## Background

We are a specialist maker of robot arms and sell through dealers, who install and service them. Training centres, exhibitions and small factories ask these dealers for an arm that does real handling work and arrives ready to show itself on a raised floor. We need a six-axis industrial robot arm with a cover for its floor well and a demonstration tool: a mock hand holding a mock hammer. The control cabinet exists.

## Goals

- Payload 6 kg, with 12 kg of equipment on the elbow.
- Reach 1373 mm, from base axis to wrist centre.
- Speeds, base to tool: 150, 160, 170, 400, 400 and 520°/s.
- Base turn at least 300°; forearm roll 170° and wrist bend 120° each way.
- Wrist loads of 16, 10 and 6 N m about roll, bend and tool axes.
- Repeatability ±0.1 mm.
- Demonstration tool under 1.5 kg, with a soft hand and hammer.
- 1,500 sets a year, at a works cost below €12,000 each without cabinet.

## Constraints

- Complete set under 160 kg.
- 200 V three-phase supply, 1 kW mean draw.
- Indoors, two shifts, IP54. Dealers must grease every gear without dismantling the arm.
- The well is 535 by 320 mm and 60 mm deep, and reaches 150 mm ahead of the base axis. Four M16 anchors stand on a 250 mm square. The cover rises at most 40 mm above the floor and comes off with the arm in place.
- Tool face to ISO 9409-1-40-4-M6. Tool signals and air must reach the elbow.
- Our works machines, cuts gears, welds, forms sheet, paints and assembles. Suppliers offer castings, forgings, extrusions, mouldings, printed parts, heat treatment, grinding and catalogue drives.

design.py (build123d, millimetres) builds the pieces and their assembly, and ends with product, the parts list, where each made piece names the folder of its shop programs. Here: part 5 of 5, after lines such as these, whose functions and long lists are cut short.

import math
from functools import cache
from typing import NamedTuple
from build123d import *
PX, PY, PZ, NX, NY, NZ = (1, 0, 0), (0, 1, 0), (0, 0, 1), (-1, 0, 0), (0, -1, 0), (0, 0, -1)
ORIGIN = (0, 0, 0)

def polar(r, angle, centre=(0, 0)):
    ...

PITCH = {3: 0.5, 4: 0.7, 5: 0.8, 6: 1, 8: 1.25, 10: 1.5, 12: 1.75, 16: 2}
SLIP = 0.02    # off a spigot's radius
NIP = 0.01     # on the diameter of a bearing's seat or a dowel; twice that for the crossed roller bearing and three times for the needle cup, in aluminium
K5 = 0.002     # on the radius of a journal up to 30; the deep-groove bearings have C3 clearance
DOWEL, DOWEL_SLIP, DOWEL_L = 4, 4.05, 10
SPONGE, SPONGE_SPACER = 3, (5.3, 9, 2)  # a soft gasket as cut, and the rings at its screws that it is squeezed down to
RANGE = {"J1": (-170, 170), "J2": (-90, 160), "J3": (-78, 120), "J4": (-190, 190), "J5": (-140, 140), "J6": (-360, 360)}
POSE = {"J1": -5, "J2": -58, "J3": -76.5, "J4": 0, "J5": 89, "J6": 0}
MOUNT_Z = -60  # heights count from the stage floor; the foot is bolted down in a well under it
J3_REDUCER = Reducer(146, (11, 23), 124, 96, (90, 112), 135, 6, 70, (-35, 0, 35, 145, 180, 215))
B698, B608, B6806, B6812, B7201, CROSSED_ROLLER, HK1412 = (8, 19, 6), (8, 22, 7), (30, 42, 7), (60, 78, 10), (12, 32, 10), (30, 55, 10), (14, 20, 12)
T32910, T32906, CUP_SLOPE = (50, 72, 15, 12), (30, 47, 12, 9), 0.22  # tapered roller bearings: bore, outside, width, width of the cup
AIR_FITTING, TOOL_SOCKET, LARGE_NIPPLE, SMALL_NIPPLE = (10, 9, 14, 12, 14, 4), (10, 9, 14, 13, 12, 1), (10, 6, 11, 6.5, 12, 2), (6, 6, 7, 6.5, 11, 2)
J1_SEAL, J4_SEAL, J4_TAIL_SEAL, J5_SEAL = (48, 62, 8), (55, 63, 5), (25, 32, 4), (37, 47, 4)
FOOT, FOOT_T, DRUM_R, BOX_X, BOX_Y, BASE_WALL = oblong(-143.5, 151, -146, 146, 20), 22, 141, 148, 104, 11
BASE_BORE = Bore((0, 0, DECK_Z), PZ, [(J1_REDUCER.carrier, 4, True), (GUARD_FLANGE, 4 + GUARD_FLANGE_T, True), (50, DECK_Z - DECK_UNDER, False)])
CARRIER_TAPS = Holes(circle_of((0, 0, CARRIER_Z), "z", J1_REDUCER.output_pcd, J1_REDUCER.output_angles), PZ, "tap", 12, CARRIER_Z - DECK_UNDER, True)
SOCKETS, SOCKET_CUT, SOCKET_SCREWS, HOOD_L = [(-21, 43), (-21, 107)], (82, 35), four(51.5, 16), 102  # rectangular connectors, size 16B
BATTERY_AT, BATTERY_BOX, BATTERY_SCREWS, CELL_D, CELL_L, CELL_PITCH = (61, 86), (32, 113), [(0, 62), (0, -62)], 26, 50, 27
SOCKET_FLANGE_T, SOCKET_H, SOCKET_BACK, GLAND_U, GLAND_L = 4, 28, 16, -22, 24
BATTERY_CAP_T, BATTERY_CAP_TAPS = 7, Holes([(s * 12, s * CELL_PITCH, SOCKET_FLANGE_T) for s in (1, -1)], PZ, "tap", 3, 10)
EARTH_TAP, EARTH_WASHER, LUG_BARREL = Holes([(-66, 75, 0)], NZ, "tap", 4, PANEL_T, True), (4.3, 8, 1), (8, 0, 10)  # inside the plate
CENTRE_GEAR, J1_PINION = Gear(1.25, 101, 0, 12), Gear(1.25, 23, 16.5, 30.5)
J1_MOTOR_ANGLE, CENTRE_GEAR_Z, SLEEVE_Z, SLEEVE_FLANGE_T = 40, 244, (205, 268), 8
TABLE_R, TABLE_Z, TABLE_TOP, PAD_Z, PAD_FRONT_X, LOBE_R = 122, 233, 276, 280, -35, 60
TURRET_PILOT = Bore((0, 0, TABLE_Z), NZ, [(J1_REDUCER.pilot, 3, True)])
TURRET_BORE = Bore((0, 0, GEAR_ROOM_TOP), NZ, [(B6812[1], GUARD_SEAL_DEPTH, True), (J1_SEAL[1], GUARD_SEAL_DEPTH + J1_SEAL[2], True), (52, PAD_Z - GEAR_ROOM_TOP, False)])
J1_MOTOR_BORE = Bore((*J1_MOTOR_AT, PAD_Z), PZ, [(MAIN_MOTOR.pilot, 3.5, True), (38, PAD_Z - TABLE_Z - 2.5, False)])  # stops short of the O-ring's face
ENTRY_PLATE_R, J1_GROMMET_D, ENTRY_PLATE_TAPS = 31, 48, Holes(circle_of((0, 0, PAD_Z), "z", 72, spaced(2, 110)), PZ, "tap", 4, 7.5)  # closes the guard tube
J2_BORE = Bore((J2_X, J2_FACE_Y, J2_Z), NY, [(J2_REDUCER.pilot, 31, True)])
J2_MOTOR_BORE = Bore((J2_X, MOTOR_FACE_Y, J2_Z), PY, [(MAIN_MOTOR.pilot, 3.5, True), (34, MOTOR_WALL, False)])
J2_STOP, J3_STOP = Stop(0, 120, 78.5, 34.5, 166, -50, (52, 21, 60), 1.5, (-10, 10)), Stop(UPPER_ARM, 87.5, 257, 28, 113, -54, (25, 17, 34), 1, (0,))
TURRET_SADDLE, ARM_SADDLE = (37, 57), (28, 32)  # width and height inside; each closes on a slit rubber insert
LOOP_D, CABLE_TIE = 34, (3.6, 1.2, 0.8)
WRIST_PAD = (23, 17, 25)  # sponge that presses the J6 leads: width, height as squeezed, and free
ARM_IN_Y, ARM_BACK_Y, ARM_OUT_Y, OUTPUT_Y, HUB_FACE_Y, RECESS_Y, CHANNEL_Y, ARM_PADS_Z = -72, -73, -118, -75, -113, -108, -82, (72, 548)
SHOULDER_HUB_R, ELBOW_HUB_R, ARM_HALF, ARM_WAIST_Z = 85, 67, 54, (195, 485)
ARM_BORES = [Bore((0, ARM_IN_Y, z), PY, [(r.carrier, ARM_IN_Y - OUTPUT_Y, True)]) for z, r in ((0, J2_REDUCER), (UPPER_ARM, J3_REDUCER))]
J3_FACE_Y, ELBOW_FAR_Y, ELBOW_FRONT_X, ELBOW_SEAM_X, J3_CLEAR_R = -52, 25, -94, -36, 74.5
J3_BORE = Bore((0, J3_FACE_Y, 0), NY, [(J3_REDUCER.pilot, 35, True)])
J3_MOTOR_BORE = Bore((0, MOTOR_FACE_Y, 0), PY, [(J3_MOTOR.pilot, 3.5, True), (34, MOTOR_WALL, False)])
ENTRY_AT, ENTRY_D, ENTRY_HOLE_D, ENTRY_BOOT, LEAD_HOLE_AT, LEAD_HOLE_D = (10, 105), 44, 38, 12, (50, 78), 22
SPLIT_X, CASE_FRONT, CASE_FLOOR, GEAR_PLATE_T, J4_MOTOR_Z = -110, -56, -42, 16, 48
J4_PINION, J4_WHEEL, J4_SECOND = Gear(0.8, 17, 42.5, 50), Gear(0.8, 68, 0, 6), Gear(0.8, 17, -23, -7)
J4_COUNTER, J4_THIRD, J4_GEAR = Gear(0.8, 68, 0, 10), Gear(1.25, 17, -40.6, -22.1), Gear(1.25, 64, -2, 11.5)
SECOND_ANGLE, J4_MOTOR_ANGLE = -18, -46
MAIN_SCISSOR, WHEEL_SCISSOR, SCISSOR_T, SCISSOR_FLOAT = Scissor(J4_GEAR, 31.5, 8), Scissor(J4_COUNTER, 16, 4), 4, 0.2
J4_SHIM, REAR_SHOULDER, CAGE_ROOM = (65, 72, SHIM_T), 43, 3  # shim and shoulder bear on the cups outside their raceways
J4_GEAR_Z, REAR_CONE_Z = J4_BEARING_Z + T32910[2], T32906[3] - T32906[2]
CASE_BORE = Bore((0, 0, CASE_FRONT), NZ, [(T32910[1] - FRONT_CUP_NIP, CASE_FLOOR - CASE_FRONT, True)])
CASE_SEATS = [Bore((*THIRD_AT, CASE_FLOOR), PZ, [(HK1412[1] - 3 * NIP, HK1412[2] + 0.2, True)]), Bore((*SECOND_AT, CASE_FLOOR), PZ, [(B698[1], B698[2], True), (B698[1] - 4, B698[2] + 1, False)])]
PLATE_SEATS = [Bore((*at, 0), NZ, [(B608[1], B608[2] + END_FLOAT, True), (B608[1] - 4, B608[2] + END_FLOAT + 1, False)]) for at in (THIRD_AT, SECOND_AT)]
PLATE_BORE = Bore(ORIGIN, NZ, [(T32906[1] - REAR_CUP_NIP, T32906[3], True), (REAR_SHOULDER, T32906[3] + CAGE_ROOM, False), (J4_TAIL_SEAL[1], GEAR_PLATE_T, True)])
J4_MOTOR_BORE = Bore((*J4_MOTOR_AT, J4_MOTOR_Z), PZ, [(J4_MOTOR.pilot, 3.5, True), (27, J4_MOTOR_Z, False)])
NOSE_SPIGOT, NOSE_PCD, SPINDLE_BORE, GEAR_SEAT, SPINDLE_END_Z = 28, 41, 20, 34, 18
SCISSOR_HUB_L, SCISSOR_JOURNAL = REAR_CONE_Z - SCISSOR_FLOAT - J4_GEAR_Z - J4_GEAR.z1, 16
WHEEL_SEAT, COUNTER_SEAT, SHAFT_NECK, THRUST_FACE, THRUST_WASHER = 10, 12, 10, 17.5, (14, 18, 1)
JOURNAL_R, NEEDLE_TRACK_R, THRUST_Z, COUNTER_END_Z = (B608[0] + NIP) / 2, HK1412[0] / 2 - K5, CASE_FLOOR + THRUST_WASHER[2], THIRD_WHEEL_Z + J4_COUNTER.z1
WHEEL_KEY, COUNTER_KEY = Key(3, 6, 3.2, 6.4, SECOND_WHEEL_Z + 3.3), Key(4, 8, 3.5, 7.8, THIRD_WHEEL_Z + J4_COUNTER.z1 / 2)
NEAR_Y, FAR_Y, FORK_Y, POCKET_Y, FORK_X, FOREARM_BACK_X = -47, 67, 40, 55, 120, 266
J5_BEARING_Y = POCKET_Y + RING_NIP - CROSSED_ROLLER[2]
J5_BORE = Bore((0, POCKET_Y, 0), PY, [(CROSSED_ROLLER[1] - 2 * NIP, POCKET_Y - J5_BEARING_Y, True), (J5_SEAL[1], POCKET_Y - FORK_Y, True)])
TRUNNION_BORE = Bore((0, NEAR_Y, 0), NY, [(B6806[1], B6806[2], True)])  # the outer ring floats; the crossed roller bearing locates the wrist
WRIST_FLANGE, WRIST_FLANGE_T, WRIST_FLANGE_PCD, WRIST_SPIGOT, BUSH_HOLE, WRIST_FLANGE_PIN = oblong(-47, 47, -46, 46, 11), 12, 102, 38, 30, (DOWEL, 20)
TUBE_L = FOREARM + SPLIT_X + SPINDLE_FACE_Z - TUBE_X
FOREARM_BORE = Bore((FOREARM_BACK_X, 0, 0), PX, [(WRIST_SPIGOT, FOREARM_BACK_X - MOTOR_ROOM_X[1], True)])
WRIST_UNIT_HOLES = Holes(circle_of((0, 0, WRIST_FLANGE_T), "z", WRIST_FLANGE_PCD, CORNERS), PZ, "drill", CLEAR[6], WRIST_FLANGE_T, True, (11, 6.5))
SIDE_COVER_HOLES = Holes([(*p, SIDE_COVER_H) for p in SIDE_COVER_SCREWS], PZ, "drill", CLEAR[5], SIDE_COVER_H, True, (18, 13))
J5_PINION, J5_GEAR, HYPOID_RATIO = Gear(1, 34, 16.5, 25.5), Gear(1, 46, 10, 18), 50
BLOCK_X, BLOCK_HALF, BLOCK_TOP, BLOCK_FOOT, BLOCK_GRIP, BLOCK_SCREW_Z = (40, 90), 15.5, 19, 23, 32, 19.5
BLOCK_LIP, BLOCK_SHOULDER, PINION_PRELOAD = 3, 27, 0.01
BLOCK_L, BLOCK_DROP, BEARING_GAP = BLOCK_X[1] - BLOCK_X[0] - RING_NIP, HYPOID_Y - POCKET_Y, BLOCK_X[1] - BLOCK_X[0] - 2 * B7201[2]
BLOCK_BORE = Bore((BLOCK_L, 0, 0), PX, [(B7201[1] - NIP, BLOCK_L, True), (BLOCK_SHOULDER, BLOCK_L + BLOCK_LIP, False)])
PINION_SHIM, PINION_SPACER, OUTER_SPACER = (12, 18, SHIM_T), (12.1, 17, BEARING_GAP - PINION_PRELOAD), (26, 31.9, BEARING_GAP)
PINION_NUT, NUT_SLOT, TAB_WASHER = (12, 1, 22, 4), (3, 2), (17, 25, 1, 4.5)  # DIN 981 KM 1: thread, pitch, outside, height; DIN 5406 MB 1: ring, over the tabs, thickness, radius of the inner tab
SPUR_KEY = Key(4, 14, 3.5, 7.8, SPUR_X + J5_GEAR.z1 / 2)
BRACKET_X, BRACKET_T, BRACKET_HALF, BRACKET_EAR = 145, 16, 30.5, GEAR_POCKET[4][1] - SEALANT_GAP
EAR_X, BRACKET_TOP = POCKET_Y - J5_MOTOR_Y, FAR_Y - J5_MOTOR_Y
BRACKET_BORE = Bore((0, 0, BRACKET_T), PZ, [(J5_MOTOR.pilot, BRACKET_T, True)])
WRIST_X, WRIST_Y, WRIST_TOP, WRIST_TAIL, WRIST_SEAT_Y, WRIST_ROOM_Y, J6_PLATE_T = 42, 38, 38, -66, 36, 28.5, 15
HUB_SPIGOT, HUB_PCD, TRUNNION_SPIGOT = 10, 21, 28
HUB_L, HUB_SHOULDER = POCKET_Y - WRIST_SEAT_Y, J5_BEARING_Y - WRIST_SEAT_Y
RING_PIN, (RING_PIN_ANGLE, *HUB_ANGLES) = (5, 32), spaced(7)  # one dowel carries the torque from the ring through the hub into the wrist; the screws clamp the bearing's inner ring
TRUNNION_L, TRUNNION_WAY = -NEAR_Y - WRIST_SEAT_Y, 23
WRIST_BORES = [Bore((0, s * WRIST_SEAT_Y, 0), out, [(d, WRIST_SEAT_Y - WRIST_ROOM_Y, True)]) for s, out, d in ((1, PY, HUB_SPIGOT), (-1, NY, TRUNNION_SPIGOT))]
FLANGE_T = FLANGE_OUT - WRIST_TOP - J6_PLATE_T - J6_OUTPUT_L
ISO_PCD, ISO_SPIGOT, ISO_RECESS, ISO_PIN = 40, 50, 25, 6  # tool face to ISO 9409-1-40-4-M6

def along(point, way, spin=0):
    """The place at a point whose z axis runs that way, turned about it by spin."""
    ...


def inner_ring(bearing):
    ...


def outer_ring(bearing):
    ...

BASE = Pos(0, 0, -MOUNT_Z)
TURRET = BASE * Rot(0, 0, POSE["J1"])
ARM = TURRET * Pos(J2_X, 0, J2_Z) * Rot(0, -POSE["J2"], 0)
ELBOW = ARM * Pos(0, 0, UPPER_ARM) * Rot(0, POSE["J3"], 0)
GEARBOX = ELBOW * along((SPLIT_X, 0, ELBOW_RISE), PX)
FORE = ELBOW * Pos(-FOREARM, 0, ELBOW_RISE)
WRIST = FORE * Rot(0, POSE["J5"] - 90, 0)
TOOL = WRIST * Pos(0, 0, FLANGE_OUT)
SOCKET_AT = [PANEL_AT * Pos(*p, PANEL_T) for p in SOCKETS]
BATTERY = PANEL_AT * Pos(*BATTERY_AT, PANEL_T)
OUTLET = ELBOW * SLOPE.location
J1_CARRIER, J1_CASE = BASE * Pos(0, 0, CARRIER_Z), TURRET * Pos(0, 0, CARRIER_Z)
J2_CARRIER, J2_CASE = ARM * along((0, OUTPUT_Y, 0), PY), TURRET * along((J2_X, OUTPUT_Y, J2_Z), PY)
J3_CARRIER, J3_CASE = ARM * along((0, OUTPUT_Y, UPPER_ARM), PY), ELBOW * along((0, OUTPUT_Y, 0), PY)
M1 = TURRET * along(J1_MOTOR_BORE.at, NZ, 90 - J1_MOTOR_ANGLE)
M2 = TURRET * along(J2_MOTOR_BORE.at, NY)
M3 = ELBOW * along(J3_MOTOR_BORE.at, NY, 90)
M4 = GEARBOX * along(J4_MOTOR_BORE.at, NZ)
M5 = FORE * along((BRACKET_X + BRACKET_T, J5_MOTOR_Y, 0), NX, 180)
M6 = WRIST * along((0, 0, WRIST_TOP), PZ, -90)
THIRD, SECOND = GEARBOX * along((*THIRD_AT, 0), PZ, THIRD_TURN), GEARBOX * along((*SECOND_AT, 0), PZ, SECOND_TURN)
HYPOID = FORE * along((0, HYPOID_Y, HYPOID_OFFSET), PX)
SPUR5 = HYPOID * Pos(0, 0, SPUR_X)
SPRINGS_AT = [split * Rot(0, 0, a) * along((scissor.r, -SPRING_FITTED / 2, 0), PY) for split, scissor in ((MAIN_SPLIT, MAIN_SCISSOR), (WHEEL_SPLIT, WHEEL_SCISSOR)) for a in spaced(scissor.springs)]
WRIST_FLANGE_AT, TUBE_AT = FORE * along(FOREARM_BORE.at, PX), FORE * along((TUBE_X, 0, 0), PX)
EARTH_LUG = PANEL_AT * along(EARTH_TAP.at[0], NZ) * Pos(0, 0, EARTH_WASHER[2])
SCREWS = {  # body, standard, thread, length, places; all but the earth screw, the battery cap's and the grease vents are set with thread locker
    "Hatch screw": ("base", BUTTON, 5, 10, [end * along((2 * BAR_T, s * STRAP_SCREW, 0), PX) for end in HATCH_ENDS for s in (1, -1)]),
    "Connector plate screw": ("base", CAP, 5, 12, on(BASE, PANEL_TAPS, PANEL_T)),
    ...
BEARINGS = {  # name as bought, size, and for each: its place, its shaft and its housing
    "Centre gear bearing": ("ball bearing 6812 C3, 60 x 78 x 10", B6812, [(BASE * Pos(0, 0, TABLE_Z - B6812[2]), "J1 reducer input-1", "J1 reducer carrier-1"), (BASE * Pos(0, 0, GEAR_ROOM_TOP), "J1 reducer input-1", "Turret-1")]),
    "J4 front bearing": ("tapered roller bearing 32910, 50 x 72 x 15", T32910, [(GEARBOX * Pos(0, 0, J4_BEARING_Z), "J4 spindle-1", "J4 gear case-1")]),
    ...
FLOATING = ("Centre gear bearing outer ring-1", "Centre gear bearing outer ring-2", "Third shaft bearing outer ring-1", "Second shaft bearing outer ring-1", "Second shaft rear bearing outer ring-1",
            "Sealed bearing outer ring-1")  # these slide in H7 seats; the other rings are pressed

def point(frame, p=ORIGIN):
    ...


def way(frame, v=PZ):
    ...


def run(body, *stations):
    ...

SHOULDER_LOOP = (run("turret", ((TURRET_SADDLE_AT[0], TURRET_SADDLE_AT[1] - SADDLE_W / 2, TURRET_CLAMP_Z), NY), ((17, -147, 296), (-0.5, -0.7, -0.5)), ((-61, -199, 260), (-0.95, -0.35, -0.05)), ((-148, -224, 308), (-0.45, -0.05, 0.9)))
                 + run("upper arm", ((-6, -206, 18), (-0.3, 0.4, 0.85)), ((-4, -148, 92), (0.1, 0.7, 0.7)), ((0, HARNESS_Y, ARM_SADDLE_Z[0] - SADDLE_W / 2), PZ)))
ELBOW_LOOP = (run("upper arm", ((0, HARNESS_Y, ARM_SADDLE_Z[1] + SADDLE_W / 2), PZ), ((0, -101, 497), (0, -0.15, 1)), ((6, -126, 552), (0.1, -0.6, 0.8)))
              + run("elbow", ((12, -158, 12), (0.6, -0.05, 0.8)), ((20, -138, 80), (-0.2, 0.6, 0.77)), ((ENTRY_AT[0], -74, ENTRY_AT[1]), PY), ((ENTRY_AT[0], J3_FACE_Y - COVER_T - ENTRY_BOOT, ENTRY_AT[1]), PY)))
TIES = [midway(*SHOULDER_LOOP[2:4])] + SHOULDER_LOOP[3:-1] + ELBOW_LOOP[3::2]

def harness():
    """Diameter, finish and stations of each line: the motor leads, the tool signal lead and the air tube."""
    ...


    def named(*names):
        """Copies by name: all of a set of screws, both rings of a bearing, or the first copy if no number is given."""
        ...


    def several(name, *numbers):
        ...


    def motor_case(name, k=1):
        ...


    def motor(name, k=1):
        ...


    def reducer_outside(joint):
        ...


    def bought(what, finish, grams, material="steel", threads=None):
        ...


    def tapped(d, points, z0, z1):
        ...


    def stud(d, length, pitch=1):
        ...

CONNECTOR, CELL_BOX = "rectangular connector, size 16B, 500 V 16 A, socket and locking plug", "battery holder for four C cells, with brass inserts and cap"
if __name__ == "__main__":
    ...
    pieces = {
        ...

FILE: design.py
        **{name: bought("radial lip seal {} x {} x {}".format(*size), "black rubber", grams, "rubber NBR") for name, size, grams in (("Guard tube seal", J1_SEAL, 14), ("J4 seal", J4_SEAL, 7), ("J4 tail seal", J4_TAIL_SEAL, 2), ("J5 seal", J5_SEAL, 3))},
        **{f"{name} {part}": bought(f"{CONNECTOR}, coded {code}", "#2e302c paint", grams, "aluminium") for name, code in (("Base", "A"), ("Signal", "B")) for part, grams in (("socket", 260), ("plug", 380))},
        "Battery holder": bought(CELL_BOX, "black plastic", 90, "ABS", tapped(3, BATTERY_CAP_TAPS.at, SOCKET_FLANGE_T, SOCKET_FLANGE_T - BATTERY_CAP_TAPS.depth)),
        "Battery cap": bought(CELL_BOX, "black plastic", 25, "ABS"),
        "Backup cell": bought("alkaline cell LR14, 1.5 V", "steel", 66),
        "Air fitting": bought("air bulkhead union M10x1, for 6/4 tube at both ends", "nickel", 14, "brass", stud(*AIR_FITTING[:2])),
        "Tool signal socket": bought("round panel socket M10x1, 8 pins, 24 V 2 A", "nickel", 12, "brass", stud(*TOOL_SOCKET[:2])),
        "Grease nipple": bought("grease nipple DIN 71412 M10x1", "zinc steel", 8, threads=stud(*LARGE_NIPPLE[:2])),
        "Small grease nipple": bought("grease nipple DIN 71412 M6", "zinc steel", 4, threads=stud(*SMALL_NIPPLE[:2])),
        **{f"{joint} stop buffer": bought("urethane buffer block {} x {} x {}, 60 Shore D, with steel sleeves for M5".format(*stop.buffer), "#c89a18 plastic", grams, "TPU") for joint, stop, grams in (("J2", J2_STOP, 72), ("J3", J3_STOP, 16))},
        "Grease outlet plug": bought("screw plug DIN 908 M10x1", "zinc steel", 7, threads=stud(10, 8)),
        "Eyebolt": bought("eyebolt DIN 580 M8", "blackened steel", 50, threads=stud(8, 13, PITCH[8])),
        **{name: bought(f"slit multi-cable sealing grommet for a {hole} hole, IP54", "black rubber", grams, "rubber NBR") for name, hole, grams in (("Grommet", LEAD_HOLE_D, 4), ("Entry grommet", ENTRY_HOLE_D, 20), ("J1 grommet", J1_GROMMET_D, 10))},
        **{f"{name} cable insert": bought("slit multi-cable clamp insert {} x {}".format(*size), "black rubber", grams, "rubber NBR") for name, size, grams in (("Base", TURRET_SADDLE, 29), ("Turret", TURRET_SADDLE, 32), ("Arm", ARM_SADDLE, 11))},
        **{f"{name} cable bush": bought(f"slit multi-cable sealing insert for a {hole} hole", "black rubber", grams, "rubber NBR") for name, hole, grams in (("Forearm", BUSH_HOLE, 9), ("Trunnion", TRUNNION_WAY, 3))},
        "Wrist cable pad": bought(f"self-adhesive EPDM sponge strip, {WRIST_PAD[2]} thick", "black rubber", 1, "foam"),
        "Cable tie": bought(f"cable tie {CABLE_TIE[0]} x 150", "#d8d2c0 plastic", 0.7, "PA6"),
        "J4 bearing shim": bought("bearing shim ring {} x {} x {}".format(*J4_SHIM), "steel", 2.8),
        "Needle bearing": bought("drawn-cup needle roller bearing HK 1412, {} x {} x {}".format(*HK1412), "steel", 10.5),
        "Thrust washer": bought("hardened thrust washer {} x {} x {}".format(*THRUST_WASHER), "steel", 0.8),
        "Side cover spacer": bought("spacer washer {} x {} x {}".format(*SPONGE_SPACER), "zinc steel", 0.7),
        "Pinion shim": bought("shim ring DIN 988 {} x {} x {}".format(*PINION_SHIM), "steel", 0.5),
        "Pinion nut": bought("slotted lock nut DIN 981 KM 1, M12x1", "steel", 7, threads=[{"male": False, "d": PINION_NUT[0], "pitch": PINION_NUT[1], "from": [0, 0, PINION_NUT[3]], "to": ORIGIN}]),
        "Pinion tab washer": bought("tab washer DIN 5406 MB 1", "steel", 2),
        "Earth lug": bought("angled ring terminal M4, 2.5 mm2, tinned", "nickel", 1, "copper"),
        "Earth washer": bought("serrated lock washer DIN 6798 M4", "zinc steel", 0.2),
        "Carrier bolt washer": bought("bonded sealing washer M12", "zinc steel", 1.2),
        **{name: bought("parallel key DIN 6885 A {0} x {0} x {1}".format(*key), "steel", grams) for name, key, grams in (("Parallel key", WHEEL_KEY, 0.4), ("Counter gear key", COUNTER_KEY, 0.9), ("Spur gear key", SPUR_KEY, 1.6))},
        "Wrist flange pin": {"bought": "ISO2338 {}x{}".format(*WRIST_FLANGE_PIN)},
        "Ring pin": {"bought": "ISO2338 {}x{}".format(*RING_PIN)},
        "J1 pinion washer": bought("large washer ISO 7093 M6", "steel", 3),
        "Dowel": {"bought": f"ISO2338 {DOWEL}x{DOWEL_L}"},
        "Flange pin": {"bought": f"ISO2338 {ISO_PIN}x{2 * ISO_PIN}"},
        **{f"{name} {which} ring": bought(what, "steel", round(shape(size).volume * 0.0062, 1)) for name, (what, size, _) in BEARINGS.items() for which, shape in (("inner", inner_ring), ("outer", outer_ring))},
        **{name: {"bought": f"{standard} M{d}x{length}", "finish": "blackened steel"} for name, (_, standard, d, length, _) in SCREWS.items()},
    }

    carrier_washers, cover_spacers = (several(name, *range(1, len(holes.at) + 1)) for name, holes in (("Carrier bolt washer", CARRIER_TAPS), ("Side cover spacer", SIDE_COVER_HOLES)))
    main_springs, wheel_springs = several("Scissor spring", *range(1, MAIN_SCISSOR.springs + 1)), several("Scissor spring", *range(MAIN_SCISSOR.springs + 1, len(SPRINGS_AT) + 1))
    hatch_plates = {1: "Cable hatch plate-1", 2: "Hatch plate-1"}
    buffers, ties = several("J2 stop buffer", 1, 2) + several("J3 stop buffer", 1, 2), several("Cable tie", *range(1, len(TIES) + 1))
    bodies = {
        "base": named("Base", "J1 reducer carrier"),
        "turret": named("Turret", *reducer_outside("J1"), *reducer_outside("J2"), *motor_case("Main", 1), *motor_case("Main", 2), *several("Main motor O ring", 1, 2), "Guard tube seal", "Stop dog", *several("Eyebolt", 1, 2),
                        "J1 case O ring", "J2 case O ring", "Cable guard", "Turret cable clamp", "Turret cable insert", "Cable entry plate", "J1 grommet", "Grease nipple-2", *several("Grease outlet plug", 1, 2)),
        "upper arm": named("Upper arm", "J2 reducer carrier", "J3 reducer carrier", "J2 output O ring", "J3 output O ring", "Arm cover", *several("Arm cable clamp", 1, 2), *several("Arm cable insert", 1, 2), *buffers),
        "elbow": named("Elbow housing", *reducer_outside("J3"), *motor_case("J3"), *motor_case("J4"), "J3 motor O ring", "J4 motor O ring", "Elbow cover", "Cable tie bracket", "Grommet", "Outlet plate", "Tool signal socket",
                       "Air fitting-2", "J4 tail seal", "J4 bearing shim", "Grease nipple-3", "Small grease nipple-1", "J4 gear plate", "J4 gear case", "J4 retainer", "J4 seal", *several("Dowel", 1, 2, 3, 4),
                       "J3 case O ring", "J4 retainer O ring", "Entry grommet", "Grease outlet plug-3", "Needle bearing"),
        "forearm": named("Forearm housing", "Forearm tube", "J4 spindle", "J4 main gear", "J4 scissor gear", *main_springs, "Forearm cable bush", *motor_case("J5"), "J5 motor O ring",
                         "Wrist flange", "Wrist flange pin", *several("Dowel", 7, 8, 9), "J5 motor bracket", "J5 bearing block", "J5 outer spacer", "J5 block cap", "J5 bearing retainer", "J5 seal", "Forearm side cover",
                         "Side cover gasket", *cover_spacers, "Wrist cable pad", "J5 gear cover", "Gear cover gasket", "Small grease nipple-2"),
        "wrist": named("Wrist body", "Wrist tail cover", "Tail cover gasket", "J5 hub", "J5 trunnion", "J5 spacer ring", "J5 hypoid ring", "Ring pin", "J6 plate", *motor_case("J6"),
                       "J6 circular spline", "J6 output bearing", "J6 output seal", "J6 motor O ring", "J6 case O ring", "J5 ring shim", "Trunnion cable bush", *several("Dowel", 5, 6)),
        "flange": named("Tool flange", "J6 flexspline", "Flange pin", "Tool adapter", "Tool sleeve", "Tool stem", "Mock fist", "Mock hammer"),
        "J1 input": named("J1 reducer input", "Centre gear"),
        "J1 rotor": named("Main motor rotor-1", "J1 pinion", "J1 pinion washer"),
        "J2 rotor": named("Main motor rotor-2", "J2 reducer input"),
        "J3 rotor": named("J3 motor rotor", "J3 reducer input"),
        "J4 third shaft": named("J4 third pinion", "J4 counter gear", "Counter gear key", "Thrust washer", "J4 scissor wheel", *wheel_springs),
        "J4 second shaft": named("J4 second pinion", "J4 first wheel", "Parallel key"),
        "J4 rotor": named("J4 motor rotor", "J4 motor pinion"),
        "J5 pinion shaft": named("J5 hypoid pinion", "J5 spur gear", "Spur gear key", "Pinion nut", "Pinion tab washer", "Pinion shim", *several("J5 pinion spacer", 1, 2)),
        "J5 rotor": named("J5 motor rotor", "J5 motor pinion"),
        "J6 rotor": named("J6 motor rotor", "J6 wave generator"),
    }
    body_of = {copy: body for body, copies in bodies.items() for copy in copies}
    ring_fits = [[ring_name, seat, "press"] for name, (_, _, uses) in BEARINGS.items() for k, (_, *seats) in enumerate(uses) for ring_name, seat in zip(named(f"{name}-{k + 1}"), seats)]
    for ring_name, seat, _ in ring_fits:
        bodies[body_of[seat]].append(ring_name)
    for name, (body, *_) in SCREWS.items():
        bodies[body] += named(name)
    for tie, (body, *_) in zip(ties, TIES):
        bodies[body].append(tie)

    def axis(name, fixed, moving, frame, direction):
        return {"name": name, "type": "hinge", "on": fixed, "moves": moving, "at": point(frame), "axis": way(frame, direction), "range": [end - POSE[name] for end in RANGE[name]]}

    def shaft(name, fixed, frame, direction=PZ):
        return {"name": name, "type": "hinge", "on": fixed, "moves": name, "at": point(frame), "axis": way(frame, direction)}

    def mesh(follows, drive, pinion, wheel, *between):
        return {"follows": follows, "drive": drive, "ratio": -wheel.teeth / pinion.teeth, "between": named(*between)}

    def unit(follows, drive, ratio, *between):
        return {"follows": follows, "drive": drive, "ratio": ratio, "between": named(*between), "unit": True}

    def held(*faces):
        return [{"at": list(p), "place": 0.03} for p in faces]

    def drawing(seat_face, *bores, position=0.05, faces=()):
        """Datum A is the face that the piece seats on and B its first bore. A sliding fit is H7; a pressed seat is drawn at the middle of its band."""
        fits = [{"at": point(along(b.at, b.out), (0, 0, 1 - depth)), "d": d, "size": "H7" if d == round(d) else "JS6", "position": position, "ra": 1.6} for b in bores for d, depth, fit in b.steps if fit]
        return {"general": "ISO 2768-mK", "datums": [list(seat_face), fits[0]["at"]], "features": fits + held(*faces)}

    def shaft_drawing(shoulder, *journals, faces=()):
        """Ground journals (radius, height), drawn at the middle of their bands."""
        fits = [{"at": [0, 0, z], "d": 2 * r, "size": "js5", "ra": 0.4} for r, z in journals]
        return {"general": "ISO 2768-mK", "datums": [list(shoulder), [journals[0][0], 0, journals[0][1]]], "features": fits + held(*faces)}

    def one_band(seat_face, register, **feature):
        return {"general": "ISO 2768-mK", "datums": [list(seat_face), list(register)], "features": [feature]}

    def first(*names):
        return {"put": named(*names)}

    def put(frame, direction, travel, *names):
        return {"put": named(*names), "from": way(frame, direction), "travel": travel}

    def move(frame, direction, travel):
        return [c * travel for c in way(frame, direction)]

    def drive_in(*names):
        return [put(SCREWS[name][4][0], PZ, SCREWS[name][3] + 20, name) for name in names]

    def group(name, *steps):
        return {"group": name, "steps": list(steps)}

    def sealed_reducer(joint, frame):
        return [group(f"{joint} reducer", first(f"{joint} reducer carrier", *reducer_outside(joint)), put(frame, PZ, 20, f"{joint} case O ring")), put(frame, NZ, 90, f"@{joint} reducer"), *drive_in(f"{joint} case bolt")]

    def coaxial_motor(joint, name, k, frame):
        return [group(f"{joint} drive", first(*motor(name, k)), put(frame, PZ, 60, f"{name} motor O ring-{k}"), put(frame, PZ, 60, f"{joint} reducer input"), *drive_in(f"{joint} input screw")),
                put(frame, NZ, 120, f"@{joint} drive"), *drive_in(f"{joint} motor screw")]

    def one_by_one(name, travel=20):
        return [put(at, PZ, travel, f"{name}-{k + 1}") for k, at in enumerate(SCREWS[name][4])]

    def hatch_half(k, side):
        return [group(f"hatch {k}", first(hatch_plates[k]), put(BASE, NZ, 40, f"Hatch rail-{k}"), put(BASE, NZ, 40, *several("Hatch bar", 2 * k - 1, 2 * k))), put(BASE, side, 200, f"@hatch {k}")]

    base_steps = [
        first("Base"), put(BASE, NZ, 230, "Base cable insert"), put(BASE, NZ, 230, "Turret cable clamp-2"), put(BASE, NZ, 230, "Base clamp screw"),
        group("lining", first("Well wall-1"), put(BASE, PZ, 20, *several("Well sill", 1, 2)), put(BASE, NZ, 70, "Well wall-2"), put(BASE, PZ, 30, *several("Hatch strap", 1, 2)), put(BASE, PZ, 100, "Well rib")), put(BASE, PZ, 260, "@lining"),
        put(BASE, NX, 30, "Grease nipple-1"),
        group("connectors", first("Connector plate"), put(BASE, PX, 70, "Base socket", "Signal socket", "Battery holder", "Air fitting-1"), *drive_in("Socket screw"),
              put(BASE, NX, 70, "Earth washer"), put(BASE, NX, 70, "Earth lug"), put(BASE, NX, 70, "Earth screw")),
        {"put": ["@connectors"], "path": [[70, 0, 0], [0, 0, 200]]}, *drive_in("Connector plate screw"),
        put(BASE, PX, 70, *several("Backup cell", 1, 2, 3, 4)), put(BASE, PX, 40, "Battery cap"), *drive_in("Battery cap screw"), put(BASE, PX, 40, "Base plug", "Signal plug"),
        put(BASE, PZ, 30, "Guard tube O ring"), put(BASE, PZ, 30, "Guard tube"), put(BASE, PZ, 130, "J1 output O ring"), put(BASE, PZ, 130, "Stop post"), *drive_in("Stop post screw"),
        put(BASE, PZ, 130, "J1 reducer carrier", *reducer_outside("J1")), put(BASE, PZ, 80, *carrier_washers), *drive_in("J1 carrier bolt"), put(BASE, PZ, 80, "J1 case O ring"),
        # Both bearings are pressed on the sleeve on the bench; the unit then slides into the carrier, so no pressing force goes through the balls
        group("centre gear", first("J1 reducer input"), put(BASE, PZ, 60, "Centre gear"), *drive_in("Centre gear screw"), put(BASE, PZ, 40, "Centre gear bearing-2"), put(BASE, NZ, 40, "Centre gear bearing-1")),
        put(BASE, PZ, 90, "@centre gear")]
    turret_steps = [
        group("turret", first("Turret"), put(BASE, NZ, 60, "Guard tube seal"), put(BASE, NZ, 30, "Stop dog"), *drive_in("Stop dog screw")), put(BASE, PZ, 80, "@turret"), *drive_in("Table bolt"),
        put(TURRET, PX, 40, "Cable guard"), *drive_in("Cable guard screw"), put(TURRET, NY, 100, "Turret cable insert"), put(TURRET, PZ, 130, "Turret cable clamp"), *drive_in("Turret clamp screw"),
        group("cable entry", first("Cable entry plate"), put(BASE, PZ, 20, "J1 grommet")), put(BASE, PZ, 60, "@cable entry"), *drive_in("Entry plate screw"),
        put(BASE, PZ, 40, *several("Eyebolt", 1, 2), "Grease outlet plug-1"),
        group("J1 drive", first(*motor("Main", 1)), put(M1, PZ, 60, "Main motor O ring-1"), put(M1, PZ, 50, "J1 pinion"), put(M1, PZ, 20, "J1 pinion washer"), *drive_in("J1 pinion screw")),
        put(BASE, PZ, 280, "@J1 drive"), *drive_in("J1 motor screw"),
        *sealed_reducer("J2", J2_CASE), put(TURRET, PY, 30, "Grease nipple-2", "Grease outlet plug-2"),
        *coaxial_motor("J2", "Main", 2, M2)]
    arm_steps = [
        put(ARM, NY, 20, "J2 output O ring"), group("upper arm", first("Upper arm"), put(ARM, PY, 30, *buffers), *one_by_one("Buffer screw", 70)), put(ARM, NY, 100, "@upper arm"), *drive_in("Shoulder bolt")]
    # The train is built up in sight on the plate, the two countershafts going in as a meshed pair, and the case is lowered over it
    gearbox_steps = [
        first("J4 gear plate"), put(FORE, NX, 20, "J4 rear bearing outer ring"), put(FORE, NX, 20, *several("Dowel", 3, 4)),
        group("countershafts", first("J4 third pinion"), put(FORE, PX, 40, "J4 scissor wheel"), put(FORE, PX, 40, *wheel_springs), put(THIRD, PX, 4, "Counter gear key"), put(FORE, PX, 40, "J4 counter gear"),
              put(FORE, PX, 20, "Third shaft bearing"), put(FORE, NX, 20, "Thrust washer"),
              group("second shaft", first("J4 second pinion"), put(SECOND, PX, 20, "Parallel key"), put(FORE, PX, 30, "J4 first wheel"), put(FORE, NX, 20, "Second shaft bearing"), put(FORE, PX, 20, "Second shaft rear bearing")),
              put(GEARBOX, (*polar(1, SECOND_ANGLE), 0), 40, "@second shaft")),
        put(FORE, NX, 30, "@countershafts"),
        group("spindle", first("J4 spindle"), put(FORE, NX, 20, "Dowel-9"), put(FORE, PX, 80, "J4 front bearing inner ring"), put(FORE, PX, 70, "J4 main gear"), put(FORE, PX, 70, "J4 gear screw"),
              put(FORE, PX, 50, *main_springs), put(FORE, PX, 50, "J4 scissor gear"), put(FORE, PX, 30, "J4 rear bearing inner ring")),
        put(FORE, NX, 80, "@spindle"),
        group("gear case", first("J4 gear case"), put(FORE, PX, 60, "Needle bearing"), put(FORE, NY, 30, "Small grease nipple-1"), *drive_in("Grease vent screw")),
        put(FORE, NX, 80, "@gear case"), *drive_in("Gear case screw"), put(FORE, NX, 40, "J4 front bearing outer ring"), put(FORE, NX, 30, "J4 bearing shim"),
        group("retainer", first("J4 retainer"), put(FORE, PX, 20, "J4 seal", "J4 retainer O ring")), put(FORE, NX, 30, "@retainer"), *drive_in("J4 retainer screw"), put(FORE, PX, 20, "J4 tail seal"),
        group("J4 drive", first(*motor("J4")), put(M4, PZ, 30, "J4 motor O ring"), put(M4, PZ, 30, "J4 motor pinion"), *drive_in("J4 pinion set screw")), put(M4, NZ, 60, "@J4 drive"), *drive_in("J4 motor screw")]
    elbow_steps = [
        group("elbow", first("Elbow housing"), *sealed_reducer("J3", J3_CASE), put(ELBOW, NY, 30, "J3 output O ring"), put(ELBOW, PY, 30, "Grommet"),
              put(ELBOW, NX, 20, *several("Dowel", 1, 2)), group("gearbox", *gearbox_steps), put(ELBOW, NX, 180, "@gearbox"), *drive_in("Gearbox bolt", "Gear plate screw"),
              put(ELBOW, PY, 30, "Grease nipple-3", "Grease outlet plug-3"), *coaxial_motor("J3", "J3", 1, M3)),
        put(ELBOW, PY, 100, "@elbow"), *drive_in("Elbow bolt")]
    wrist_steps = [
        first("Forearm housing"), put(FORE, PY, 40, "J5 seal", *several("Dowel", 7, 8)),
        group("wrist", first("Wrist body"), put(WRIST, PZ, 20, *several("Dowel", 5, 6)),
              group("J6 drive", first(*motor("J6")), put(WRIST, PZ, 30, "J6 motor O ring"), put(WRIST, PZ, 40, "J6 plate"), *drive_in("J6 motor screw"),
                    put(WRIST, PZ, 30, "J6 wave generator"), put(WRIST, PX, 50, "J6 cam set screw"), *one_by_one("J6 plug screw"),
                    group("J6 reducer", first("J6 circular spline", "J6 output bearing", "J6 output seal", "J6 flexspline"), put(WRIST, NZ, 20, "J6 case O ring")),
                    put(WRIST, PZ, 40, "@J6 reducer"), *drive_in("J6 case screw"),
                    group("tool flange", first("Tool flange"), put(TOOL, PZ, 20, "Flange pin")), put(WRIST, PZ, 20, "@tool flange"), *drive_in("Flange screw")),
              put(WRIST, PZ, 120, "@J6 drive"), *drive_in("J6 plate screw")),
        put(FORE, NX, 110, "@wrist"), group("hub", first("J5 hub"), put(FORE, PY, 40, "Ring pin"), put(FORE, PY, 30, "J5 main bearing")), put(FORE, PY, 50, "@hub"),
        group("trunnion", first("J5 trunnion"), put(FORE, PY, 30, "Sealed bearing"), put(FORE, PY, 30, "J5 spacer ring")), put(FORE, NY, 30, "@trunnion"),
        put(FORE, PY, 30, "J5 bearing retainer"), *drive_in("J5 retainer screw"), put(FORE, PY, 30, "J5 ring shim"), put(FORE, PY, 30, "J5 hypoid ring"), *drive_in("J5 ring screw"),
        group("J5 drive", first(*motor("J5")), put(M5, PZ, 40, "J5 motor pinion"), *drive_in("J5 pinion set screw"), put(M5, PZ, 40, "J5 motor O ring"), put(M5, PZ, 40, "J5 motor bracket"), *drive_in("J5 motor screw")),
        put(FORE, PY, 90, "@J5 drive"), *drive_in("J5 bracket screw"),
        group("pinion block", first("J5 bearing block"),
              group("pinion", first("J5 hypoid pinion"), *(put(FORE, PX, 110, name) for name in ("Pinion shim", "Hypoid bearing-1", "J5 pinion spacer-1", "J5 outer spacer", "Hypoid bearing-2"))), put(FORE, PX, 80, "@pinion"),
              put(FORE, PX, 60, "J5 block cap"), put(FORE, PX, 70, "J5 cap screw"), put(FORE, PX, 60, "J5 pinion spacer-2"), put(HYPOID, PX, 20, "Spur gear key"),
              *(put(FORE, PX, 30, name) for name in ("J5 spur gear", "Pinion tab washer", "Pinion nut"))),
        put(FORE, PY, 50, "@pinion block"), *drive_in("J5 block screw")]
    forearm_steps = [
        put(FORE, NX, 30, "Forearm tube"), put(FORE, NX, TUBE_L + 20, "Spindle screw"),
        group("wrist flange", first("Wrist flange"), put(FORE, NX, 30, "Wrist flange pin", "Forearm cable bush")), put(FORE, NX, 30, "@wrist flange"), *drive_in("Tube screw"),
        group("wrist unit", *wrist_steps), put(FORE, NX, 30, "@wrist unit"),
        *({"put": [f"Wrist unit screw-{k + 1}"], "path": [move(FORE, PX, 30), move(WRIST_FLANGE_AT, (u, v, 0), 60)]} for k, (u, v, _) in enumerate(WRIST_UNIT_HOLES.at))]
    cover_steps = [
        put(WRIST, NZ, 20, "Tail cover gasket"), put(WRIST, NZ, 20, "Wrist tail cover"), *drive_in("Tail cover screw"),
        put(FORE, PY, 50, "Gear cover gasket"), put(FORE, PY, 50, "J5 gear cover"), *drive_in("Gear cover screw"), put(FORE, PY, 40, "Small grease nipple-2", "J5 vent screw"),
        put(FORE, NY, 20, "Trunnion cable bush"), put(FORE, NY, 20, "Side cover gasket"), put(FORE, NY, 20, *cover_spacers),
        group("side cover", first("Forearm side cover"), put(FORE, PY, 30, "Wrist cable pad")), put(FORE, NY, 30, "@side cover"), *drive_in("Side cover screw"),
        put(ARM, NY, 60, *several("Arm cable insert", 1, 2)), put(ARM, NY, 60, *several("Arm cable clamp", 1, 2)), put(ARM, NY, 60, "Arm clamp screw"), put(ARM, NY, 30, "Arm cover"), *drive_in("Arm cover screw", "Arm cover end screw"),
        group("elbow cover", first("Elbow cover"), put(ELBOW, NY, 20, "Cable tie bracket"), put(ELBOW, NY, 30, "Entry grommet")), put(ELBOW, NY, 80, "@elbow cover"), *drive_in("Elbow cover screw"),
        put(OUTLET, PZ, 20, "Outlet plate"), *drive_in("Outlet plate screw"), put(OUTLET, PZ, 30, "Tool signal socket", "Air fitting-2"), {"put": ties, "in_place": "tied"},
        *hatch_half(1, NY), *hatch_half(2, PY), *one_by_one("Hatch screw")]
    tool_steps = [
        put(TOOL, PZ, 30, "Tool adapter"), *drive_in("Adapter screw"),
        group("tool", first("Tool stem"), group("fist", first("Mock fist"), put(TOOL, PX, 200, "Mock hammer")), put(TOOL, PZ, 50, "@fist"), put(TOOL, NZ, 30, "Tool sleeve")), put(TOOL, PZ, 50, "@tool"),
        *one_by_one("Sleeve screw")]

    product = {
        "name": "six-axis industrial robot arm",
        "yearly": 1500,
        "pieces": pieces,
        "bodies": bodies,

        "joins": [fit for fit in ring_fits if fit[0] not in FLOATING] + [[*named(a, b), how] for a, b, how in (
            *((name, hatch_plates[k], "weld") for k in (1, 2) for name in [f"Hatch rail-{k}", *several("Hatch bar", 2 * k - 1, 2 * k)]),
            *((f"Well sill-{k}", f"Well wall-{n}", "weld") for k in (1, 2) for n in (1, 2)), *(("Well rib", f"Well wall-{n}", "weld") for n in (1, 2)), *((f"Hatch strap-{k}", f"Well sill-{k}", "weld") for k in (1, 2)), ("Cable tie bracket", "Elbow cover", "weld"),
            ("Guard tube seal", "Turret", "press"), ("J4 seal", "J4 retainer", "press"), ("J4 tail seal", "J4 gear plate", "press"), ("J5 seal", "Forearm housing", "press"), ("Forearm cable bush", "Wrist flange", "press"),
            ("Trunnion cable bush", "J5 trunnion", "press"), ("Needle bearing", "J4 gear case", "press"), ("Wrist flange pin", "Wrist flange", "press"),
            ("Grommet", "Elbow housing", "press"), ("Entry grommet", "Elbow cover", "press"), ("J1 grommet", "Cable entry plate", "press"),
            ("J4 counter gear", "J4 third pinion", "press"), ("J4 first wheel", "J4 second pinion", "press"), ("J5 trunnion", "Wrist body", "press"), ("Tool stem", "Tool sleeve", "press"),
            ("Mock fist", "Tool stem", "glue"), ("Mock hammer", "Mock fist", "glue"), ("Wrist cable pad", "Forearm side cover", "glue"), ("Ring pin", "J5 hub", "press"),
            ("Turret cable insert", "Turret cable clamp-1", "clamp"), ("Base cable insert", "Turret cable clamp-2", "clamp"), *((f"Arm cable insert-{k}", f"Arm cable clamp-{k}", "clamp") for k in (1, 2)),
            *((f"Dowel-{2 * k + n}", seat, "press") for k, seat in enumerate(("Elbow housing", "J4 gear plate", "Wrist body", "Forearm housing")) for n in (1, 2)), ("Dowel-9", "J4 spindle", "press"), ("Flange pin", "Tool flange", "press"))],
        # To set zero, the witness lines give each motor's turn and its encoder the place within that turn.
        "joints": [
            axis("J1", "base", "turret", J1_CASE, PZ), axis("J2", "turret", "upper arm", J2_CASE, NZ), axis("J3", "upper arm", "elbow", J3_CASE, PZ),
            axis("J4", "elbow", "forearm", GEARBOX, PZ), axis("J5", "forearm", "wrist", FORE, PY), axis("J6", "wrist", "flange", TOOL, PZ),
            shaft("J1 input", "turret", BASE * Pos(0, 0, CENTRE_GEAR_Z)), shaft("J1 rotor", "turret", M1, NZ), shaft("J2 rotor", "turret", M2), shaft("J3 rotor", "elbow", M3),
            shaft("J4 third shaft", "elbow", THIRD), shaft("J4 second shaft", "elbow", SECOND), shaft("J4 rotor", "elbow", M4, NZ),
            shaft("J5 pinion shaft", "forearm", SPUR5, NZ), shaft("J5 rotor", "forearm", M5), shaft("J6 rotor", "wrist", M6)],
        "couples": [
            unit("J1 input", "J1", -33, "J1 reducer input", "J1 reducer carrier"), mesh("J1 rotor", "J1 input", J1_PINION, CENTRE_GEAR, "J1 pinion", "Centre gear"),
            unit("J2 rotor", "J2", 153, "J2 reducer input", "J2 reducer carrier"), unit("J3 rotor", "J3", 161, "J3 reducer input", "J3 reducer carrier"),
            mesh("J4 third shaft", "J4", J4_THIRD, J4_GEAR, "J4 third pinion", "J4 main gear"), mesh("J4 second shaft", "J4 third shaft", J4_SECOND, J4_COUNTER, "J4 second pinion", "J4 counter gear"),
            mesh("J4 rotor", "J4 second shaft", J4_PINION, J4_WHEEL, "J4 motor pinion", "J4 first wheel"),
            unit("J5 pinion shaft", "J5", HYPOID_RATIO, "J5 hypoid pinion", "J5 hypoid ring"), mesh("J5 rotor", "J5 pinion shaft", J5_PINION, J5_GEAR, "J5 motor pinion", "J5 spur gear"),
            unit("J6 rotor", "J6", -50, "J6 wave generator", "J6 flexspline")],
        "drives": [{"joint": joint, "by": [f"{name} motor stator-{k}", f"{name} motor rotor-{k}"], "rated": rated, "peak": peak, "speed": speed, "brake": True} for joint, name, k, rated, peak, speed in (
            ("J1", "Main", 1, 450, 1000, 150), ("J2", "Main", 2, 412, 1029, 160), ("J3", "J3", 1, 167, 412, 170), ("J4", "J4", 1, 45, 65, 400), ("J5", "J5", 1, 22, 35, 400), ("J6", "J6", 1, 11, 30, 520))],
        "tools": [{"on": "Tool flange-1", "at": point(TOOL), "payload_kg": 6}],
        # Supply rails. Breaker, fuses, amplifiers, brake outputs and the two-channel stop circuit, which drops both contactors and all brakes, are in the cabinet.
        #   200 V three-phase from the six-axis amplifier, lower base socket (16 A pins): a power lead to each motor; peak 15 A for J1 and J2, 11 A for J3, 7 A for J4, 4 A for J5, 2.5 A for J6.
        #     Four thin-wall ETFE cores and a 0.2 mm2 brake pair in PUR: 1.5 mm2 in 9 mm for J1 and J2 (5 A rated), 0.75 in 7 mm for J3 and J4 (4 A), 0.5 in 6 mm for J5 (1.4 A), 0.34 in 5 mm for J6 (0.9 A).
        #   Protective earth, the same socket: a lead to its own screw on the connector plate, and a core in each power lead to the motor's frame and link.
        #   90 V DC, 1 A from the brake outputs, the same socket: a pair in each motor's power lead.
        #   5 V, 2 A from the encoder inputs, upper base socket: a screened lead to each encoder.
        #   6 V, under 1 mA from the four cells: a lead with a resettable 0.5 A fuse to the upper socket, and on in the encoder leads.
        #   24 V, 2 A from the tool inputs and outputs, upper base socket: a lead to the tool signal socket. Air at 5 bar runs beside it.
        "cables": [
            *({"d": d, "finish": finish, "through": stations} for d, finish, stations in harness()),
            {"d": 3, "finish": "red plastic", "through": [["base", point(BATTERY, (0, 32, -CELL_L)), list(NX)], *run("base", ((76, 42, 118), NY)), ["base", point(SOCKET_AT[1], (35, 12, -SOCKET_BACK)), list(PX)]]},
            {"d": 3, "finish": "#7fae1b plastic", "through": [["base", point(SOCKET_AT[0], (-32, 0, -SOCKET_BACK)), list(NX)], ["base", point(EARTH_LUG, LUG_BARREL), list(PX)]]},
            *({"d": LOOP_D, "finish": "#5c5248 fabric", "through": loop} for loop in (SHOULDER_LOOP, ELBOW_LOOP)),
            *({"d": 14, "finish": "black rubber", "through": [["base", point(at, (GLAND_U, 0, HOOD_L + GLAND_L)), list(PX)], *run("base", end)]}
              for at, end in zip(SOCKET_AT, (((322, 0, MOUNT_Z + 8), NZ), ((335, -45, MOUNT_Z + 8), NZ))))],
        # The harness is threaded and plugged before its clamps and covers are closed, and the gears are greased last; the steps leave that out
        "order": base_steps + turret_steps + arm_steps + elbow_steps + forearm_steps + cover_steps + tool_steps,
        "show": [{"move": {"J1": 50, "J2": 60, "J3": 95, "J5": -40, "J6": 90}, "seconds": 1.4},
                 {"move": {"J1": 50, "J2": 95, "J3": 70, "J4": 0, "J5": -110, "J6": 180}, "seconds": 0.9},
                 {"move": {"J2": 75, "J3": 90, "J5": -30}, "seconds": 0.7},
                 {"move": {"J1": -60, "J2": 95, "J3": 70, "J4": 90, "J5": -150, "J6": 0}, "seconds": 1.6},
                 {"move": {"J1": 0, "J2": 0, "J3": 0, "J4": 0, "J5": 0, "J6": 0}, "seconds": 1.6}],
        "tolerances": {
            "Base": drawing((0, DRUM_R, MOUNT_Z), BASE_BORE), "Turret": drawing((0, TABLE_R - 10, TABLE_Z), TURRET_PILOT, TURRET_BORE, J1_MOTOR_BORE, J2_BORE, J2_MOTOR_BORE),
            "Upper arm": drawing((0, ARM_IN_Y, 10 - SHOULDER_HUB_R), *ARM_BORES, position=0.1), "Elbow housing": drawing((0, J3_FACE_Y, -J3_REDUCER.case_pcd / 2), J3_BORE, J3_MOTOR_BORE),
            "J4 gear plate": drawing((0, -75, 0), PLATE_BORE, *PLATE_SEATS, J4_MOTOR_BORE), "J4 gear case": drawing((0, -75, 0), CASE_BORE, *CASE_SEATS),
            "J4 second pinion": shaft_drawing((JOURNAL_R + 0.4, 0, 0), (JOURNAL_R, 3), (JOURNAL_R, CASE_FLOOR - 3)), "J4 third pinion": shaft_drawing((JOURNAL_R + 0.4, 0, 0), (JOURNAL_R, 3), (NEEDLE_TRACK_R, CASE_FLOOR - 3)),
            "J4 spindle": shaft_drawing((GEAR_SEAT / 2 + 1, 0, J4_GEAR_Z), ((T32910[0] + NIP) / 2, J4_GEAR_Z - 3), ((T32906[0] + NIP) / 2, 3), faces=[(T32906[0] / 2 + 1, 0, REAR_CONE_Z)]),
            "J4 scissor gear": one_band((GEAR_SEAT / 2 + 1, 0, 0), (GEAR_SEAT / 2, 0, SCISSOR_T), at=[GEAR_SEAT / 2 + 1, 0, SCISSOR_HUB_L], place=0.05),
            "Tool flange": {"general": "ISO 2768-mK", "datums": [[0, ISO_PCD / 2, -FLANGE_T], [10 - SLIP, 0, -FLANGE_T - 1]],
                            "features": [{"at": [0, 0, -FLANGE_T / 2], "d": ISO_SPIGOT, "size": "h8"}, {"at": [0, 0, -5], "d": ISO_RECESS, "size": "H7"}]},
            "Forearm housing": drawing((220, FAR_Y, 38), J5_BORE, TRUNNION_BORE, FOREARM_BORE, faces=[(100, POCKET_Y, -20), (CROSSED_ROLLER[1] / 2 - 2, J5_BEARING_Y, 0)]),
            "J5 hub": shaft_drawing((J5_SEAL[0] / 2 - 2, 0, HUB_SHOULDER), (CROSSED_ROLLER[0] / 2 + K5, HUB_L - 3), faces=[(-HUB_PCD / 2, 0, HUB_L)]),
            "J5 bearing block": drawing((5, -BLOCK_DROP, 0), BLOCK_BORE, faces=[(0, 0, BLOCK_SHOULDER / 2 + 1), (BLOCK_L, 0, BLOCK_FOOT - 3)]),
            "J5 motor bracket": drawing((EAR_X, BRACKET_EAR - 2, 2), BRACKET_BORE), "Wrist body": drawing((0, WRIST_Y - 4, WRIST_TOP), *WRIST_BORES)},
        "carries": [{"on": named("Tool flange"), "newtons": 59}, {"on": named("J4 gear case"), "newtons": 118}],
        "stands": False,
        # Four M16 anchors of the site hold the base; the well's lining only stands on the floor, shut in by the stage
        "mounted": named("Base", *several("Well wall", 1, 2)),
        "spec": {"grams": 146500, "volts": 200, "watts": 1000, "ip": 54, "mates": [["Tool flange-1", f"PCD {ISO_PCD}"]]},
    }
